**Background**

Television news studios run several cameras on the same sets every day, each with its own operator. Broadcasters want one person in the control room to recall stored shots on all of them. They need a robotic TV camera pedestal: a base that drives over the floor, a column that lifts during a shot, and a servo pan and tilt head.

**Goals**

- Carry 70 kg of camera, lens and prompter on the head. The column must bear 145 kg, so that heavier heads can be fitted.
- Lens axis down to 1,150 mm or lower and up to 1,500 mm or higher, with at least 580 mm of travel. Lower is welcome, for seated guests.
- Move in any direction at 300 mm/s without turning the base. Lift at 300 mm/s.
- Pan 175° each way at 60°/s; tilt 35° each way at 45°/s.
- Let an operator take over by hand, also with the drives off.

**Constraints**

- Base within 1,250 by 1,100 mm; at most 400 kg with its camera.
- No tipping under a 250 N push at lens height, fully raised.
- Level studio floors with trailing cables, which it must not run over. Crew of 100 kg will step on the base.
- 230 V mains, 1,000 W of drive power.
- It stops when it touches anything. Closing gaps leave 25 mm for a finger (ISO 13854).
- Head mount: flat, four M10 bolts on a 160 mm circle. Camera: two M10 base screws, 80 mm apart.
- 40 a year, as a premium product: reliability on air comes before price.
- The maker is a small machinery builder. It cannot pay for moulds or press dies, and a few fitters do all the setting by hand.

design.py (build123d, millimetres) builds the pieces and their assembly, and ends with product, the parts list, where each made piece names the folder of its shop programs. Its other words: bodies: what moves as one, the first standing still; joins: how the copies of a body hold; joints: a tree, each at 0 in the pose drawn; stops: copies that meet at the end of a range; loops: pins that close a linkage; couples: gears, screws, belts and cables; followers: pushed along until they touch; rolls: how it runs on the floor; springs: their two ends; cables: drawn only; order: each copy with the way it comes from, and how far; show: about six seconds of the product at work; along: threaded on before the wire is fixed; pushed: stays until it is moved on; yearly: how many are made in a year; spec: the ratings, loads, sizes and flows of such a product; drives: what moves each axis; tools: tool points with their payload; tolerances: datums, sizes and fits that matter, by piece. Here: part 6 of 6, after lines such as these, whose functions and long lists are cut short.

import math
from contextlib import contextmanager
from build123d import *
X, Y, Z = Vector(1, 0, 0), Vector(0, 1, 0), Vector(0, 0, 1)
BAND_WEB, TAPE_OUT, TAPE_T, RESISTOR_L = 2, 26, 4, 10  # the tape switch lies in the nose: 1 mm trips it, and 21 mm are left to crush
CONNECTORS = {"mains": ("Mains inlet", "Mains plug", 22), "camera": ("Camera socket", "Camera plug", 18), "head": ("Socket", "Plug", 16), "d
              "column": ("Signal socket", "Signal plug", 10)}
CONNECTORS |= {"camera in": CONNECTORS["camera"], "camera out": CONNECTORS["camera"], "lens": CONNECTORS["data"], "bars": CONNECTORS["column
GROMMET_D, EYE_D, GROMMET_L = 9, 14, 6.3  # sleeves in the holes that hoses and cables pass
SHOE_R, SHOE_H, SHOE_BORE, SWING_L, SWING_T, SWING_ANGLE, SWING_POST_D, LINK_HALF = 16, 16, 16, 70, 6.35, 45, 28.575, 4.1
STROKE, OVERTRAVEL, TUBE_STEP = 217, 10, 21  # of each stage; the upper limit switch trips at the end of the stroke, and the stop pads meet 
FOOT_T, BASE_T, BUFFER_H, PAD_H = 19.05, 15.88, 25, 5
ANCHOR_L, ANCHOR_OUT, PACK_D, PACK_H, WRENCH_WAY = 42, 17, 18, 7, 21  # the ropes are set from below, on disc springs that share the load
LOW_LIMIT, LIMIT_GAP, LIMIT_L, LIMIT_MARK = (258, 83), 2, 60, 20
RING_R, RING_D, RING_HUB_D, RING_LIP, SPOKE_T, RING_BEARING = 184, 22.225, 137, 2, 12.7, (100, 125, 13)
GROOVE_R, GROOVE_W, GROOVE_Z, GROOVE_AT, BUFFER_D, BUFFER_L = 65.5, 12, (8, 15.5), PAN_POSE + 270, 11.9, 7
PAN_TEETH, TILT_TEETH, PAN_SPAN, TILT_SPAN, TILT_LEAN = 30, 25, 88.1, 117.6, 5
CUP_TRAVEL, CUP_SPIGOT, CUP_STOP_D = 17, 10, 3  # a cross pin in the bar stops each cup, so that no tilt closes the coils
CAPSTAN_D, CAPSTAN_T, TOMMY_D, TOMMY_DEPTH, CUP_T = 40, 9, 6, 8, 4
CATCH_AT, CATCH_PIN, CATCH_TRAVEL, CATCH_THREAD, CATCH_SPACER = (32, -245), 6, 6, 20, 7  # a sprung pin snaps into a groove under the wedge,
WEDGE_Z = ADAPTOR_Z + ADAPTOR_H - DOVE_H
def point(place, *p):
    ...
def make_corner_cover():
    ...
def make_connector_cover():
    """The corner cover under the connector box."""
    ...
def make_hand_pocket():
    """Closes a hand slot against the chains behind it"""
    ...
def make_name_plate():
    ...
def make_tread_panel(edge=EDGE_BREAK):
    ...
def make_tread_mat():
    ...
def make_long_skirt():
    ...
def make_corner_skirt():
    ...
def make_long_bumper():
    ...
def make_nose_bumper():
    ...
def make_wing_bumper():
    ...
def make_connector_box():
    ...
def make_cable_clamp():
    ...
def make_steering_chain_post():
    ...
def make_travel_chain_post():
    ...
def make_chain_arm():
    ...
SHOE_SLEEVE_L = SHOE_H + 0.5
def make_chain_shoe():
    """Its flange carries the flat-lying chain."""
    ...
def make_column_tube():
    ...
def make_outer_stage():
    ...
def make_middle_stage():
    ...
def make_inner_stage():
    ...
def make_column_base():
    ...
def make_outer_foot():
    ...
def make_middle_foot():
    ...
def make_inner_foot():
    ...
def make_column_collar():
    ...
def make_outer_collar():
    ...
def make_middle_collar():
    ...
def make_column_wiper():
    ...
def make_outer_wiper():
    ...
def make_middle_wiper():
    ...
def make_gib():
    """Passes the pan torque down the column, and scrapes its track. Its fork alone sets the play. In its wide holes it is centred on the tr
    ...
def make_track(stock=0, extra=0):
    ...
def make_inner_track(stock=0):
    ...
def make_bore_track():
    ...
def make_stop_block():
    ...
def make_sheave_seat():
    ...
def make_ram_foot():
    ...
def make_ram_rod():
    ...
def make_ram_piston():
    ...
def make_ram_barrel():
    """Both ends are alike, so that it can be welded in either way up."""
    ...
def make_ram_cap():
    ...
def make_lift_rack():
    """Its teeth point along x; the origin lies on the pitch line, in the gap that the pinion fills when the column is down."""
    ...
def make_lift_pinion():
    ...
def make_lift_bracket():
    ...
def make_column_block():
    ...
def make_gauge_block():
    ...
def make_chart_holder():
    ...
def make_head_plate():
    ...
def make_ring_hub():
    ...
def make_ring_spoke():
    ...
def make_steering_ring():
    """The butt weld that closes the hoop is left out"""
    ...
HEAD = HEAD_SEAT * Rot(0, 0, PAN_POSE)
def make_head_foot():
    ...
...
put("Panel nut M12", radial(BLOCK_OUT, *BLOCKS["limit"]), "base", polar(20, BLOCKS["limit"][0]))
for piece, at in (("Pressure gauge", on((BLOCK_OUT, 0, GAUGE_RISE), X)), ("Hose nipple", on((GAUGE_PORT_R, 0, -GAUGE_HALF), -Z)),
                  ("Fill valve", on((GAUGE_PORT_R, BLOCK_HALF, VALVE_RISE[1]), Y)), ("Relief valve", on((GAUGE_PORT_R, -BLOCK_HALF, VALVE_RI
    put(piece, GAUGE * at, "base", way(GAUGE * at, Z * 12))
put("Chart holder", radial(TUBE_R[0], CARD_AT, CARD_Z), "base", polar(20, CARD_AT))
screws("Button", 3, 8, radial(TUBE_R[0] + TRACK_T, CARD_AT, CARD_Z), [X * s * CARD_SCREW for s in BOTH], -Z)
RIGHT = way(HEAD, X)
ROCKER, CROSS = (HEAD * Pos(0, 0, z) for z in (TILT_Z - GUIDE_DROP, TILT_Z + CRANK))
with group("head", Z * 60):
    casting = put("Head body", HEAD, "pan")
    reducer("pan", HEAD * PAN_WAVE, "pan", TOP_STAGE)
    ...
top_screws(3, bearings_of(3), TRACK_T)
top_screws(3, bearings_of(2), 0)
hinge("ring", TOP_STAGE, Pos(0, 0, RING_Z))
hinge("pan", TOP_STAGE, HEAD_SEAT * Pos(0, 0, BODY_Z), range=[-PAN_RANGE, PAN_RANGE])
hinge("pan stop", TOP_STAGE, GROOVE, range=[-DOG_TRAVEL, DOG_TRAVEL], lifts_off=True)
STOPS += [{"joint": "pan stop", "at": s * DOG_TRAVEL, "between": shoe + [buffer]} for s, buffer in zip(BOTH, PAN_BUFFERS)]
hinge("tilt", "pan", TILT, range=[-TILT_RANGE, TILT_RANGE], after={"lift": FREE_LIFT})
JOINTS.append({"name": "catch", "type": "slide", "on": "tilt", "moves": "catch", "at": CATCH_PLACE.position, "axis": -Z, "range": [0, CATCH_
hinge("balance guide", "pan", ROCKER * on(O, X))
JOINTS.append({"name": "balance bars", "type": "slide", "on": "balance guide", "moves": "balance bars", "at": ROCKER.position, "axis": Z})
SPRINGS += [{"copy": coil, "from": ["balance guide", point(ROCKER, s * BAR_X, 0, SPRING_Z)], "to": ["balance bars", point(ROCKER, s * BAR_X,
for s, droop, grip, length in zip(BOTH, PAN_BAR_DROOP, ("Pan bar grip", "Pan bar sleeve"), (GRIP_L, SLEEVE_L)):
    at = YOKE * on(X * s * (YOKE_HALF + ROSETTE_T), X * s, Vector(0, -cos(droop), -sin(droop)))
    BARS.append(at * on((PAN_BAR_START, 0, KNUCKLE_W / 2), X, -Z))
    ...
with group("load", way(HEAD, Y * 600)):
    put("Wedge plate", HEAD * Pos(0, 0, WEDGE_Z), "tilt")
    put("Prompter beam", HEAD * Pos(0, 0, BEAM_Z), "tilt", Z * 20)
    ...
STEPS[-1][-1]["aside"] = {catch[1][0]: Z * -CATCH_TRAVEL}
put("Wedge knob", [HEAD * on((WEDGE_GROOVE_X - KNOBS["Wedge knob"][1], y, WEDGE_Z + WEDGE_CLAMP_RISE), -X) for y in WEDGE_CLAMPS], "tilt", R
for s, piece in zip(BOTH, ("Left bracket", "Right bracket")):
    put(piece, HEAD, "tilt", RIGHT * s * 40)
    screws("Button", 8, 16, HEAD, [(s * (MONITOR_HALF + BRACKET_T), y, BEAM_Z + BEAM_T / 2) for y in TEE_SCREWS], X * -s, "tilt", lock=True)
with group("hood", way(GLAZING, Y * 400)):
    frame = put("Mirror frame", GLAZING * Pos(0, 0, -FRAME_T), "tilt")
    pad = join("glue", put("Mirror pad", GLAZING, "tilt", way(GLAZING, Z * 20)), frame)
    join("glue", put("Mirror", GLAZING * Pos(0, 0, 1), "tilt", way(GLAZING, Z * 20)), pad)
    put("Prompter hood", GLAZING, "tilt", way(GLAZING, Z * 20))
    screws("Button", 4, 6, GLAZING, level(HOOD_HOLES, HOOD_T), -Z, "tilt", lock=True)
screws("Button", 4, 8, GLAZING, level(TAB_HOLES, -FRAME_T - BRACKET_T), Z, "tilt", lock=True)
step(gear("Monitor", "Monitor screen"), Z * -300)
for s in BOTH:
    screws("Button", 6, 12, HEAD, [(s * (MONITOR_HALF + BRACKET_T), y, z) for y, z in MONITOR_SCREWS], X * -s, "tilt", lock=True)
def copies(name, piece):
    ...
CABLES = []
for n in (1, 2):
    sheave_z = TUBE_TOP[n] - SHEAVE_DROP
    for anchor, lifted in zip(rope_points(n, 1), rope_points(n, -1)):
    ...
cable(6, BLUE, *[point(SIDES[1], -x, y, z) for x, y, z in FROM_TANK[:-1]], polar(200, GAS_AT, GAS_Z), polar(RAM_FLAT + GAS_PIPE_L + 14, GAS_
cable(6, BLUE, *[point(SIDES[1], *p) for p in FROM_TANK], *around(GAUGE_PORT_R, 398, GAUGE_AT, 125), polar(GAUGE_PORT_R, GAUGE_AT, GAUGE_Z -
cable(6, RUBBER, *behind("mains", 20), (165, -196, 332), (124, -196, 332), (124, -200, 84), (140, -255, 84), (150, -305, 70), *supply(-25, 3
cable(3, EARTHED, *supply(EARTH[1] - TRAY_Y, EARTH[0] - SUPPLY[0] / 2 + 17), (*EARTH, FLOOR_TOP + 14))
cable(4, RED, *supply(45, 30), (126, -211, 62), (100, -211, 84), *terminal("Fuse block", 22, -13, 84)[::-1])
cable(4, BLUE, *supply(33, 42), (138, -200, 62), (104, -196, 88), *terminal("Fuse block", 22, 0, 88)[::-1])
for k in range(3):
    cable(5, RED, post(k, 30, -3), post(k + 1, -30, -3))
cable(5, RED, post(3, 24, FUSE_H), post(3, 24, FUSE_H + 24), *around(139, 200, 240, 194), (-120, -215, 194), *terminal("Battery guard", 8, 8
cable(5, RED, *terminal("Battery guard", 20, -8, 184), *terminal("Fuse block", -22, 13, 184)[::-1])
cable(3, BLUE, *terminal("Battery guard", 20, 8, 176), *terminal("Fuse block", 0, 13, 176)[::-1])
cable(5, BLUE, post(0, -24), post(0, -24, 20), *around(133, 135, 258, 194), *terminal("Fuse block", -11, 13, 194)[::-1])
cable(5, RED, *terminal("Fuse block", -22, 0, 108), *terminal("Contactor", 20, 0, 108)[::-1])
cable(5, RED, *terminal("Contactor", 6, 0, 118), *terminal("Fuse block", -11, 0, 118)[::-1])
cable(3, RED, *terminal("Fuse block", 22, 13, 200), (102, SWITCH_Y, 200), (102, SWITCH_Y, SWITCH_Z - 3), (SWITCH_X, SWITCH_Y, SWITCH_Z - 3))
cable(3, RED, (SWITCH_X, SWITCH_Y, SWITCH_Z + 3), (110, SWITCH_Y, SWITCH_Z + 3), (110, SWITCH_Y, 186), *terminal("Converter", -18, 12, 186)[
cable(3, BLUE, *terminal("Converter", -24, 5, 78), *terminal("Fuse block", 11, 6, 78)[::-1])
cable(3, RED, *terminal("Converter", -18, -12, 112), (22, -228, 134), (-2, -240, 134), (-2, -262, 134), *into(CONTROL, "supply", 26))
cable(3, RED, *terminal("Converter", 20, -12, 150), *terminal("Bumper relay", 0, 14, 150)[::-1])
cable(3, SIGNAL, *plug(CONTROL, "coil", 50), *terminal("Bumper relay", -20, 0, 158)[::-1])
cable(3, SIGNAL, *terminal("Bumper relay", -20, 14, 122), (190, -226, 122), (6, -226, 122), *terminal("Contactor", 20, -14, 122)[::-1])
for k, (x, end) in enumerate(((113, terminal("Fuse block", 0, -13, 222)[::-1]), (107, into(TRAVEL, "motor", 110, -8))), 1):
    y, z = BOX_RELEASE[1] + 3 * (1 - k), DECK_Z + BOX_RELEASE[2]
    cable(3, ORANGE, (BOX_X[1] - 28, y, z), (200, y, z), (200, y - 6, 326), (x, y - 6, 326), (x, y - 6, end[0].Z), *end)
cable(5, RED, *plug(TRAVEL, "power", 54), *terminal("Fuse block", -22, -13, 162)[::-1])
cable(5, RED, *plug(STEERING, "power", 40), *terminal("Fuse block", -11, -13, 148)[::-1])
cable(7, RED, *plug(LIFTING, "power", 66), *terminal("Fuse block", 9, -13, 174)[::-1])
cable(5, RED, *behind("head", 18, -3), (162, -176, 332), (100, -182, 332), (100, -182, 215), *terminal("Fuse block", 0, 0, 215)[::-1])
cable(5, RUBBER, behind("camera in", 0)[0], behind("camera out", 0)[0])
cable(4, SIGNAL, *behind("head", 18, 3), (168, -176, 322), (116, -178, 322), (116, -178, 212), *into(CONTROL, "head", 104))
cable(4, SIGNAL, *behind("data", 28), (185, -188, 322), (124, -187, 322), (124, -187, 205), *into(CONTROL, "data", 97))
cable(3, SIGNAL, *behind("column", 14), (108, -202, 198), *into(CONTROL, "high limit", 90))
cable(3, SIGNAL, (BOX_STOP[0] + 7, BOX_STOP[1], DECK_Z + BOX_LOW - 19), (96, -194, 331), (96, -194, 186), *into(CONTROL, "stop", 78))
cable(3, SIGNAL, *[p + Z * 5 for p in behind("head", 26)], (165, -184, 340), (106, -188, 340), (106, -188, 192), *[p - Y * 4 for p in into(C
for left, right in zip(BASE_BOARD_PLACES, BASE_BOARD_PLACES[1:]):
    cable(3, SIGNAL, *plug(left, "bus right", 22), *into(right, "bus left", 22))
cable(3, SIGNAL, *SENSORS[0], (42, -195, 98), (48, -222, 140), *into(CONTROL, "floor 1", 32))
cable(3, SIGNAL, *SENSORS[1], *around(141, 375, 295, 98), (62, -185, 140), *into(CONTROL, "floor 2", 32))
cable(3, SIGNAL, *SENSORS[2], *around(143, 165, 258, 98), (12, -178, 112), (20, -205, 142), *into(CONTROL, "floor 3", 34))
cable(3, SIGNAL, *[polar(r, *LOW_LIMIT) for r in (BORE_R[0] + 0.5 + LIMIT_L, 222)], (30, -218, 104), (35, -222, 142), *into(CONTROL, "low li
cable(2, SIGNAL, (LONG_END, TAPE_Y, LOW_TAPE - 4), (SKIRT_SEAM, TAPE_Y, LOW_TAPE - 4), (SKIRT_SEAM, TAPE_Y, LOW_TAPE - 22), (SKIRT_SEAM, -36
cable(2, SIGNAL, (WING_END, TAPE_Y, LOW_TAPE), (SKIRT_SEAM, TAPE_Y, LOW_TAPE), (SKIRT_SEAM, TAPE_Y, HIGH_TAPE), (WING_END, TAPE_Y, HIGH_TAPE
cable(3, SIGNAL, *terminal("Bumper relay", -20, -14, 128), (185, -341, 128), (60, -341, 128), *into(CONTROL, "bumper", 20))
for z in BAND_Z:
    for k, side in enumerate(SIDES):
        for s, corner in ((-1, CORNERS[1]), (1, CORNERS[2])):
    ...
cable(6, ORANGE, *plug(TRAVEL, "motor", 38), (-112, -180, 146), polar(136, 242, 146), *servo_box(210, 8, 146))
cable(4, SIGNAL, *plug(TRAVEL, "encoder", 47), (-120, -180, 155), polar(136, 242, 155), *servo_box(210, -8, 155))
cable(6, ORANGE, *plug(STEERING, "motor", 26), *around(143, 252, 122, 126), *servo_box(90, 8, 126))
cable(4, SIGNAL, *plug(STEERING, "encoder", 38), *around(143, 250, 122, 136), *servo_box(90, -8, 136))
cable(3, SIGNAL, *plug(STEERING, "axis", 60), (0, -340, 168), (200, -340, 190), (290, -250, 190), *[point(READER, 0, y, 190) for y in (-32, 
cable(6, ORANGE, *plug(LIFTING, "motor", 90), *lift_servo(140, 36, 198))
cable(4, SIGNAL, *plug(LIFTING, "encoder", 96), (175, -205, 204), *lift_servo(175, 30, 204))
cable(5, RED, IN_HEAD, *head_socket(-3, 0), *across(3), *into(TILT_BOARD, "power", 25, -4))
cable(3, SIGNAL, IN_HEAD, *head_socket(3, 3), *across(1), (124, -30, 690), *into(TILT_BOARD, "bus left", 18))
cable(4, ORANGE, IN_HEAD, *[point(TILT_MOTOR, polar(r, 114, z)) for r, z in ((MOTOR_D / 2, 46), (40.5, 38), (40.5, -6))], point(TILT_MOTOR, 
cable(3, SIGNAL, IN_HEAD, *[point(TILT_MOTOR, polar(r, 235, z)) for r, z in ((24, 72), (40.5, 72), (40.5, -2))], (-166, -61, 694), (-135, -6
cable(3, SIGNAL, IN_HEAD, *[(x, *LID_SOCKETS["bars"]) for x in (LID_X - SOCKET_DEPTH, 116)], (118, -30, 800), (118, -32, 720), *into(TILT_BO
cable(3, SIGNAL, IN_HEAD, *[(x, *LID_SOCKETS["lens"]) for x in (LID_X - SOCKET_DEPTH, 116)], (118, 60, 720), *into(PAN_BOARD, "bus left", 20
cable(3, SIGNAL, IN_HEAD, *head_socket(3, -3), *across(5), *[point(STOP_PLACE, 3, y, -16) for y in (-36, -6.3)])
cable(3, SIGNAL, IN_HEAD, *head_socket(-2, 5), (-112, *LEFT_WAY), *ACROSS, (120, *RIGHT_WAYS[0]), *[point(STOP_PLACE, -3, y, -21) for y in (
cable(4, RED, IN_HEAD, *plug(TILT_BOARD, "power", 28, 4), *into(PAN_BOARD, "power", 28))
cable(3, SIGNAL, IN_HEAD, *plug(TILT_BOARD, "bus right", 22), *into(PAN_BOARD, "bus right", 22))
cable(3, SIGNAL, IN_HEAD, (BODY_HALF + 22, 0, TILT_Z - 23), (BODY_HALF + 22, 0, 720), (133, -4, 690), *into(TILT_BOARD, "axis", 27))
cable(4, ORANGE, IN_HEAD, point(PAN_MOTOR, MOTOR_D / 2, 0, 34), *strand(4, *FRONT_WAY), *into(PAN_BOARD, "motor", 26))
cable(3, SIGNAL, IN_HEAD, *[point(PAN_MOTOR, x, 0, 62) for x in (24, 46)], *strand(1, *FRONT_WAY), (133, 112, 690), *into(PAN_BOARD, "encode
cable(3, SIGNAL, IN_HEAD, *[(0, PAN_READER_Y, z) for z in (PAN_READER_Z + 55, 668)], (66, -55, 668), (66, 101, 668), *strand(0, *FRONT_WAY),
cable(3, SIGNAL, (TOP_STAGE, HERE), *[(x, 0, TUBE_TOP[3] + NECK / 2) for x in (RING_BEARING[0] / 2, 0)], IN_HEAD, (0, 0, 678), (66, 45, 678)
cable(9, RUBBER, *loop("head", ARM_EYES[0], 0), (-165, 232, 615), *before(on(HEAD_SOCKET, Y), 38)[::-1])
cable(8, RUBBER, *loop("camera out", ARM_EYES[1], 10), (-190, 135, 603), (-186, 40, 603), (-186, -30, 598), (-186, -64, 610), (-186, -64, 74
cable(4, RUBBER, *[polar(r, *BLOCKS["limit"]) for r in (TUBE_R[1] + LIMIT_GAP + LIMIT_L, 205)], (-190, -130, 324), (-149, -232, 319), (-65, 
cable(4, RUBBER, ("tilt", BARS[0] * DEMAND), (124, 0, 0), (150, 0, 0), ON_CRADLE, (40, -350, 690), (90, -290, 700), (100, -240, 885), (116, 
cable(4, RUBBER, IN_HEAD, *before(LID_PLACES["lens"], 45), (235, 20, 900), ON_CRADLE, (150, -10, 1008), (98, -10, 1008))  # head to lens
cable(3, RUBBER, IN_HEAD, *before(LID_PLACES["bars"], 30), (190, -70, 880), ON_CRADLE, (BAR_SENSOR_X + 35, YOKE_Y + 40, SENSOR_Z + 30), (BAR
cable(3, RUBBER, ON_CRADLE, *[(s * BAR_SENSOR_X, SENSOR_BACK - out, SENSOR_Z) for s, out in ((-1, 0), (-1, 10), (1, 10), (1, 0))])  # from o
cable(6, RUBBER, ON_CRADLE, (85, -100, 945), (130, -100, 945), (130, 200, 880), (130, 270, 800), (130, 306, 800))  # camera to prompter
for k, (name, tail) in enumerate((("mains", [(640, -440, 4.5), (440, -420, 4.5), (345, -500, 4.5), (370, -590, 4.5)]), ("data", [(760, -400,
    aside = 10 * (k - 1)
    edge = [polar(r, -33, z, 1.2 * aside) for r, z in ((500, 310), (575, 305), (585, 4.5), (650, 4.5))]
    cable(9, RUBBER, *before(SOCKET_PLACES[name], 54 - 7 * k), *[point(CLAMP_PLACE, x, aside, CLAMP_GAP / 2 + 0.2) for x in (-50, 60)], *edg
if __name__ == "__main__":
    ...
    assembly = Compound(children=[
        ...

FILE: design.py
        *copies("Steering servo", make_steering_servo()),  # Steering servo
        *copies("Steering servo rotor", make_steering_servo_rotor()),  # Steering servo rotor
        *copies("Cap screw M8x20", make_cap_screw(8, 20)),  # Cap screw M8x20
        *copies("Key 6x6x25", make_key(6, 6, 25)),  # Key 6x6x25
        *copies("Servo sprocket", make_servo_sprocket()),  # Servo sprocket
        *copies("Travel servo shaft", make_servo_shaft()),  # Travel servo shaft
        *copies("Travel servo", make_travel_servo()),  # Travel servo
        *copies("Travel servo rotor", make_travel_servo_rotor()),  # Travel servo rotor
        *copies("Steering chain post", make_steering_chain_post()),  # Steering chain post
        *copies("Chain arm", make_chain_arm()),  # Chain arm
        *copies("Cap screw M8x55 with thread lock", make_cap_screw(8, 55)),  # Cap screw M8x55 with thread lock
        *copies("Shoe sleeve", make_ring(8.4, SHOE_BORE, SHOE_SLEEVE_L)),  # Shoe sleeve
        *copies("Chain shoe", make_chain_shoe()),  # Chain shoe
        *copies("Cap screw M8x25 with thread lock", make_cap_screw(8, 25)),  # Cap screw M8x25 with thread lock
        *copies("Loop chain", make_loop_chain()),  # Loop chain
        *copies("Perimeter chain", make_perimeter_chain()),  # Perimeter chain
        *copies("Travel chain post", make_travel_chain_post()),  # Travel chain post
        *copies("Cap screw M8x80 with thread lock", make_cap_screw(8, 80)),  # Cap screw M8x80 with thread lock
        *copies("Column base", make_column_base()),  # Column base
        *copies("Column tube", make_column_tube()),  # Column tube
        *copies("Bore track", make_bore_track()),  # Bore track
        *copies("Countersunk screw M4x8 with thread lock", make_countersunk_screw(4, 8)),  # Countersunk screw M4x8 with thread lock
        *copies("Ram foot", make_ram_foot()),  # Ram foot
        *copies("Ram rod", make_ram_rod()),  # Ram rod
        *copies("Ram piston", make_ram_piston()),  # Ram piston
        *copies("Piston seal", make_piston_seal()),  # Piston seal
        *copies("Cap screw M5x25", make_cap_screw(5, 25)),  # Cap screw M5x25
        *copies("Base buffer", make_buffer(BUFFER_H)),  # Base buffer
        *copies("Rope anchor", make_rope_anchor()),  # Rope anchor
        *copies("Outer foot", make_outer_foot()),  # Outer foot
        *copies("Ram barrel", make_ram_barrel()),  # Ram barrel
        *copies("Ram cap", make_ram_cap()),  # Ram cap
        *copies("Outer stage", make_outer_stage()),  # Outer stage
        *copies("Lift rack", make_lift_rack()),  # Lift rack
        *copies("Stage buffer", make_pin(16, PAD_H)),  # Stage buffer
        *copies("Middle foot", make_middle_foot()),  # Middle foot
        *copies("Middle stage", make_middle_stage()),  # Middle stage
        *copies("Rope terminal", make_rope_terminal()),  # Rope terminal
        *copies("Inner foot", make_inner_foot()),  # Inner foot
        *copies("Inner stage", make_inner_stage()),  # Inner stage
        *copies("Inner track", make_inner_track()),  # Inner track
        *copies("Track", make_track()),  # Track
        *copies("Stop block", make_stop_block()),  # Stop block
        *copies("Button screw M6x16 with thread lock", make_button_screw(6, 16)),  # Button screw M6x16 with thread lock
        *copies("Stop pad", make_stop_pad()),  # Stop pad
        *copies("Foot roller stud", make_follower_stud()),  # Foot roller stud
        *copies("Foot roller", make_guide_roller()),  # Foot roller
        *copies("Sheave seat", make_sheave_seat()),  # Sheave seat
        *copies("Sheave hub", make_sheave_hub()),  # Sheave hub
        *copies("Sheave", make_sheave()),  # Sheave
        *copies("Countersunk screw M6x12 with thread lock", make_countersunk_screw(6, 12)),  # Countersunk screw M6x12 with thread lock
        *copies("Middle collar", make_middle_collar()),  # Middle collar
        *copies("Collar roller axle", make_roller_axle()),  # Collar roller axle
        *copies("Collar roller", make_guide_roller()),  # Collar roller
        *copies("Set screw M4x6 with thread lock", make_set_screw(4, 6)),  # Set screw M4x6 with thread lock
        *copies("Gib", make_gib()),  # Gib
        *copies("Button screw M4x12 with thread lock", make_button_screw(4, 12)),  # Button screw M4x12 with thread lock
        *copies("Dowel 4x12", make_pin(4, 12)),  # Dowel 4x12
        *copies("Middle wiper", make_middle_wiper()),  # Middle wiper
        *copies("Button screw M3x8", make_button_screw(3, 8)),  # Button screw M3x8
        *copies("Disc spring pack", make_ring(6.2, PACK_D, PACK_H)),  # Disc spring pack
        *copies("Lock nut M6", make_insert_nut()),  # Lock nut M6
        *copies("Outer collar", make_outer_collar()),  # Outer collar
        *copies("Outer wiper", make_outer_wiper()),  # Outer wiper
        *copies("Column collar", make_column_collar()),  # Column collar
        *copies("Column wiper", make_column_wiper()),  # Column wiper
        *copies("Button screw M6x16", make_button_screw(6, 16)),  # Button screw M6x16
        *copies("Gas pipe", make_gas_pipe()),  # Gas pipe
        *copies("Cap screw M10x25", make_cap_screw(10, 25)),  # Cap screw M10x25
        *copies("Limit switch", make_barrel_sensor(12, LIMIT_L)),  # Limit switch
        *copies("Panel nut M12", make_panel_nut(12)),  # Panel nut M12
        *copies("Lift bracket", make_lift_bracket()),  # Lift bracket
        *copies("Pinion bush", make_flanged_bush()),  # Pinion bush
        *copies("Lift pinion", make_lift_pinion()),  # Lift pinion
        *copies("Key 6x6x45", make_key(6, 6, 45)),  # Key 6x6x45
        *copies("Lift servo", make_lift_servo()),  # Lift servo
        *copies("Lift servo rotor", make_lift_servo_rotor()),  # Lift servo rotor
        *copies("Lift servo output", make_lift_servo_output()),  # Lift servo output
        *copies("Cap screw M6x16", make_cap_screw(6, 16)),  # Cap screw M6x16
        *copies("Cap screw M8x16", make_cap_screw(8, 16)),  # Cap screw M8x16
        *copies("Long skirt", make_long_skirt()),  # Long skirt
        *copies("Long bumper", make_long_bumper()),  # Long bumper
        *copies("Long tape switch", make_tape_switch(TAPES["Long"])),  # Long tape switch
        *copies("End resistor", make_tape_switch(RESISTOR_L)),  # End resistor
        *copies("Button screw M5x8", make_button_screw(5, 8)),  # Button screw M5x8
        *copies("Corner skirt", make_corner_skirt()),  # Corner skirt
        *copies("Nose bumper", make_nose_bumper()),  # Nose bumper
        *copies("Nose tape switch", make_tape_switch(TAPES["Nose"])),  # Nose tape switch
        *copies("Short tape switch", make_tape_switch(TAPES["Short"])),  # Short tape switch
        *copies("Wing bumper", make_wing_bumper()),  # Wing bumper
        *copies("Corner cover", make_corner_cover()),  # Corner cover
        *copies("Hand pocket", make_hand_pocket()),  # Hand pocket
        *copies("Connector cover", make_connector_cover()),  # Connector cover
        *copies("Connector box", make_connector_box()),  # Connector box
        *copies("Insert M4", make_insert()),  # Insert M4
        *copies("Stop button", make_stop_button()),  # Stop button
        *copies("Panel nut M16", make_panel_nut(16)),  # Panel nut M16
        *copies("Main switch", make_main_switch()),  # Main switch
        *copies("Mains inlet", make_socket(CONNECTORS["mains"][2])),  # Mains inlet
        *copies("Panel nut M22", make_panel_nut(22)),  # Panel nut M22
        *copies("Mains plug", make_plug(CONNECTORS["mains"][2])),  # Mains plug
        *copies("Camera socket", make_socket(CONNECTORS["camera"][2])),  # Camera socket
        *copies("Camera plug", make_plug(CONNECTORS["camera"][2])),  # Camera plug
        *copies("Data socket", make_socket(CONNECTORS["data"][2])),  # Data socket
        *copies("Data plug", make_plug(CONNECTORS["data"][2])),  # Data plug
        *copies("Signal socket", make_socket(CONNECTORS["column"][2])),  # Signal socket
        *copies("Panel nut M10", make_panel_nut(10)),  # Panel nut M10
        *copies("Signal plug", make_plug(CONNECTORS["column"][2])),  # Signal plug
        *copies("Socket", make_socket(CONNECTORS["head"][2])),  # Socket
        *copies("Plug", make_plug(CONNECTORS["head"][2])),  # Plug
        *copies("Release button", make_release_button()),  # Release button
        *copies("Button screw M4x12", make_button_screw(4, 12)),  # Button screw M4x12
        *copies("Cable clamp", make_cable_clamp()),  # Cable clamp
        *copies("Name plate", make_name_plate()),  # Name plate
        *copies("Tread panel", make_tread_panel()),  # Tread panel

        *copies("Tread mat", make_tread_mat()),  # Tread mat
        *copies("Column block", make_column_block()),  # Column block
        *copies("Gauge block", make_gauge_block()),  # Gauge block
        *copies("Cap screw M5x20", make_cap_screw(5, 20)),  # Cap screw M5x20
        *copies("Drag knob", make_knob(*KNOBS["Drag knob"])),  # Drag knob
        *copies("Column lock", make_knob(*KNOBS["Column lock"])),  # Column lock
        *copies("Pressure gauge", make_pressure_gauge()),  # Pressure gauge
        *copies("Fill valve", make_gas_fitting(18)),  # Fill valve
        *copies("Relief valve", make_gas_fitting(18)),  # Relief valve
        *copies("Chart holder", make_chart_holder()),  # Chart holder
        *copies("Head body", make_head_body()),  # Head body
        *copies("Reducer housing", make_wave_housing()),  # Reducer housing
        *copies("Reducer output", make_wave_output()),  # Reducer output
        *copies("Reducer input", make_wave_input()),  # Reducer input
        *copies("Pan stop lug", make_pan_stop_lug()),  # Pan stop lug
        *copies("Countersunk screw M5x35 with thread lock", make_countersunk_screw(5, 35)),  # Countersunk screw M5x35 with thread lock
        *copies("Head foot", make_head_foot()),  # Head foot
        *copies("Cable liner", make_cable_liner()),  # Cable liner
        *copies("Pan encoder ring", make_ring(161, 175, 2)),  # Pan encoder ring
        *copies("Pan buffer", make_pin(BUFFER_D, BUFFER_L)),  # Pan buffer
        *copies("Pan stop shoe", make_pan_stop_shoe()),  # Pan stop shoe
        *copies("Head plate", make_head_plate()),  # Head plate
        *copies("Countersunk screw M10x25", make_countersunk_screw(10, 25)),  # Countersunk screw M10x25
        *copies("Steering ring", make_steering_ring()),  # Steering ring
        *copies("Ring spoke", make_ring_spoke()),  # Ring spoke
        *copies("Ring hub", make_ring_hub()),  # Ring hub
        *copies("Ring bearing inner ring", make_inner_ring(*RING_BEARING)),  # Ring bearing inner ring
        *copies("Ring bearing outer ring", make_outer_ring(*RING_BEARING)),  # Ring bearing outer ring
        *copies("Pan encoder head", make_barrel_sensor(12, 55)),  # Pan encoder head
        *copies("Reducer pulley", make_wave_pulley()),  # Reducer pulley
        *copies("Cap screw M4x12 with thread lock", make_cap_screw(4, 12)),  # Cap screw M4x12 with thread lock
        *copies("Standoff M4x50", make_standoff(4, 50)),  # Standoff M4x50
        *copies("Motor plate", make_motor_plate()),  # Motor plate
        *copies("Pan motor", make_head_motor(PAN_MOTOR_L)),  # Pan motor
        *copies("Pan motor shaft", make_head_motor_shaft()),  # Pan motor shaft
        *copies("Button screw M4x10", make_button_screw(4, 10)),  # Button screw M4x10
        *copies("Pan pulley", make_motor_pulley(PAN_TEETH)),  # Pan pulley
        *copies("Pan belt", make_belt(PAN_TEETH, PAN_SPAN)),  # Pan belt
        *copies("Balance guide", make_balance_guide()),  # Balance guide
        *copies("Balance bush", make_ring(10.02, 12, 15)),  # Balance bush
        *copies("Pivot pin", make_pivot_pin()),  # Pivot pin
        *copies("Drive cheek", make_drive_cheek()),  # Drive cheek
        *copies("Cap screw M5x14", make_cap_screw(5, 14)),  # Cap screw M5x14
        *copies("Balance spring", make_balance_spring()),  # Balance spring
        *copies("Spring cup", make_spring_cup()),  # Spring cup
        *copies("Cross member", make_cross_member()),  # Cross member
        *copies("Balance capstan", make_balance_capstan()),  # Balance capstan
        *copies("Balance bar", make_balance_bar()),  # Balance bar
        *copies("Capstan pin", make_pin(TOMMY_D, CAPSTAN_D - 2 * TOMMY_DEPTH)),  # Capstan pin
        *copies("Cup stop pin", make_pin(CUP_STOP_D, 20)),  # Cup stop pin
        *copies("Drag screw", make_set_screw(4, 6)),  # Drag screw
        *copies("Idle cheek", make_idle_cheek()),  # Idle cheek
        *copies("Trunnion", make_trunnion()),  # Trunnion
        *copies("Tilt stop", make_tilt_stop()),  # Tilt stop
        *copies("Countersunk screw M5x20 with thread lock", make_countersunk_screw(5, 20)),  # Countersunk screw M5x20 with thread lock
        *copies("Bearing cap", make_bearing_cap()),  # Bearing cap
        *copies("Bearing 6005 inner ring", make_inner_ring(25, 47, 12)),  # Bearing 6005 inner ring
        *copies("Bearing 6005 outer ring", make_outer_ring(25, 47, 12)),  # Bearing 6005 outer ring
        *copies("Tilt encoder", make_tilt_encoder()),  # Tilt encoder
        *copies("Tilt encoder hub", make_ring(10, 16, 14)),  # Tilt encoder hub
        *copies("Standoff M4x70", make_standoff(4, 70)),  # Standoff M4x70
        *copies("Tilt motor", make_tilt_motor()),  # Tilt motor
        *copies("Tilt motor shaft", make_head_motor_shaft()),  # Tilt motor shaft
        *copies("Tilt pulley", make_motor_pulley(TILT_TEETH)),  # Tilt pulley
        *copies("Tilt belt", make_belt(TILT_TEETH, TILT_SPAN)),  # Tilt belt
        *copies("Drive casing", make_drive_casing()),  # Drive casing
        *copies("Panel nut M8", make_panel_nut(8)),  # Panel nut M8
        *copies("Brake release", make_knob(*KNOBS["Brake release"])),  # Brake release
        *copies("Tilt dome", make_tilt_dome()),  # Tilt dome
        *copies("Amplifier cover", make_amplifier_cover()),  # Amplifier cover
        *copies("Cap screw M4x12", make_cap_screw(4, 12)),  # Cap screw M4x12
        *copies("Cable arm", make_cable_arm()),  # Cable arm
        *copies("Cable eye grommet", make_grommet(10, EYE_D)),  # Cable eye grommet
        *copies("Cap screw M6x16 with thread lock", make_cap_screw(6, 16)),  # Cap screw M6x16 with thread lock
        *copies("Dowel 6x20", make_pin(6, 20)),  # Dowel 6x20
        *copies("Tilt platform", make_tilt_platform()),  # Tilt platform
        *copies("Cradle shield", make_cradle_shield()),  # Cradle shield
        *copies("Head shroud", make_head_shroud()),  # Head shroud
        *copies("Button screw M4x8", make_button_screw(4, 8)),  # Button screw M4x8
        *copies("Pan bar yoke", make_pan_bar_yoke()),  # Pan bar yoke
        *copies("Bar sensor", make_bar_sensor()),  # Bar sensor
        *copies("Wedge adaptor", make_wedge_adaptor()),  # Wedge adaptor
        *copies("Catch spacer", make_ring(12.2, 18, CATCH_SPACER)),  # Catch spacer
        *copies("Catch body", make_catch_body()),  # Catch body
        *copies("Catch pin", make_catch_pin()),  # Catch pin
        *copies("Rosette", make_rosette()),  # Rosette
        *copies("Pan bar knuckle", make_pan_bar_knuckle()),  # Pan bar knuckle
        *copies("Pan bar", make_pan_bar()),  # Pan bar
        *copies("Zoom demand", make_zoom_demand()),  # Zoom demand
        *copies("Pan bar grip", make_pan_bar_grip()),  # Pan bar grip
        *copies("Pan bar cap", make_pan_bar_cap()),  # Pan bar cap
        *copies("Wing screw", make_wing_screw()),  # Wing screw
        *copies("Pan bar sleeve", make_pan_bar_sleeve()),  # Pan bar sleeve
        *copies("Wedge plate", make_wedge_plate()),  # Wedge plate
        *copies("Prompter beam", make_prompter_beam()),  # Prompter beam
        *copies("Cap screw M8x25", make_cap_screw(8, 25)),  # Cap screw M8x25
        *copies("Camera plate", make_camera_plate()),  # Camera plate
        *copies("Cap screw M6x20", make_cap_screw(6, 20)),  # Cap screw M6x20
        *copies("Viewfinder base", make_viewfinder_base()),  # Viewfinder base
        *copies("Viewfinder", make_viewfinder_case()),  # Viewfinder
        *copies("Viewfinder bezel", make_viewfinder_bezel()),  # Viewfinder bezel
        *copies("Viewfinder screen", make_viewfinder_screen()),  # Viewfinder screen
        *copies("Viewfinder handle", make_viewfinder_handle()),  # Viewfinder handle
        *copies("Camera", make_camera_body()),  # Camera
        *copies("Camera panel", make_camera_panel()),  # Camera panel
        *copies("Camera handles", make_camera_handles()),  # Camera handles
        *copies("Camera rail", make_camera_rail()),  # Camera rail
        *copies("Cap screw M10x45", make_cap_screw(10, 45)),  # Cap screw M10x45
        *copies("Lens", make_lens()),  # Lens
        *copies("Lens hood", make_lens_hood()),  # Lens hood
        *copies("Cap screw M10x30", make_cap_screw(10, 30)),  # Cap screw M10x30
        *copies("Wedge knob", make_knob(*KNOBS["Wedge knob"])),  # Wedge knob
        *copies("Left bracket", make_left_bracket()),  # Left bracket
        *copies("Button screw M8x16 with thread lock", make_button_screw(8, 16)),  # Button screw M8x16 with thread lock
        *copies("Right bracket", make_right_bracket()),  # Right bracket
        *copies("Mirror frame", make_mirror_frame()),  # Mirror frame
        *copies("Mirror pad", make_mirror_pad()),  # Mirror pad
        *copies("Mirror", make_mirror()),  # Mirror
        *copies("Prompter hood", make_prompter_hood()),  # Prompter hood
        *copies("Button screw M4x6 with thread lock", make_button_screw(4, 6)),  # Button screw M4x6 with thread lock
        *copies("Button screw M4x8 with thread lock", make_button_screw(4, 8)),  # Button screw M4x8 with thread lock
        *copies("Monitor", make_monitor()),  # Monitor
        *copies("Monitor screen", make_monitor_screen()),  # Monitor screen
    ])

product = {
    "name": "Robotic TV camera pedestal with servo pan and tilt head",
    "yearly": 40,
    "pieces": PIECES,
    "bodies": BODIES,
    "joins": JOINS,
    "joints": JOINTS,
    "stops": STOPS,
    "followers": [{"joint": "pan stop", "between": ["Pan stop shoe-1", "Pan stop lug-1"], "pushed": True}],
    "loops": [{"between": ["balance bars", "tilt"], "at": CROSS.position, "axis": RIGHT}],
    "couples": COUPLES + [{"follows": STAGE[n + 1], "drive": STAGE[n], "ratio": 1, "cable": True} for n in (1, 2)],
    "springs": SPRINGS,  # the gas ram, which carries the column at 11 bar as drawn and at 16 bar with 145 kg, is not listed
    "rolls": {"along": Y, "wheels": TYRES, "driven_by": "travel"},
    # Before losses: travel 0.8 N m x 20 x 2 x 1.5 = 48 N m; steer 0.32 N m x 100 x 2 = 64 N m; lift 0.9 N m x 120 at 30 mm = 3,600 N, and its brake 8,000 N.
    "drives": [
        {"joint": "travel", "by": ["Travel servo-1", "Travel servo rotor-1"], "rated": 40, "peak": 80, "speed": 230, "brake": True, "with": "steer"},
        {"joint": "steer", "by": ["Steering servo-1", "Steering servo rotor-1"], "rated": 50, "peak": 100, "speed": 60},
        {"joint": "lift", "by": ["Lift servo-1", "Lift servo rotor-1"], "rated": 3200, "peak": 6800, "speed": 100, "brake": True},
        {"joint": "pan", "by": ["Pan motor-1", "Pan motor shaft-1"], "rated": 50, "peak": 150, "speed": 60},
        {"joint": "tilt", "by": ["Tilt motor-1", "Tilt motor shaft-1"], "rated": 62, "peak": 185, "speed": 45, "brake": True},
    ],
    "tools": [{"on": "Wedge adaptor-1", "at": point(HEAD, 0, 0, WEDGE_Z), "payload_kg": 70}],  # the rating; the camera, prompter and their beam, as drawn, are 61 kg of it
    "cables": CABLES,
    "order": STEPS[0],
    "tolerances": {"together": [["Gib", f"{LEVEL[n]} collar"] for n in range(3)]},
    "show": [
        {"move": {"travel": -300, "lift": 120}, "seconds": 1.5},
        {"move": {"lift": STROKE, "pan": -70, "tilt": -20}, "seconds": 1.5},
        {"move": {"travel": 0, "lift": 90, "pan": 30, "tilt": 20}, "seconds": 1.8},
        {"move": {"steer": 90, "lift": 0, "pan": 0, "tilt": 0}, "seconds": 1.5},
    ],
    "spec": {"grams": 353000, "volts": 230, "watts": 1000},
}
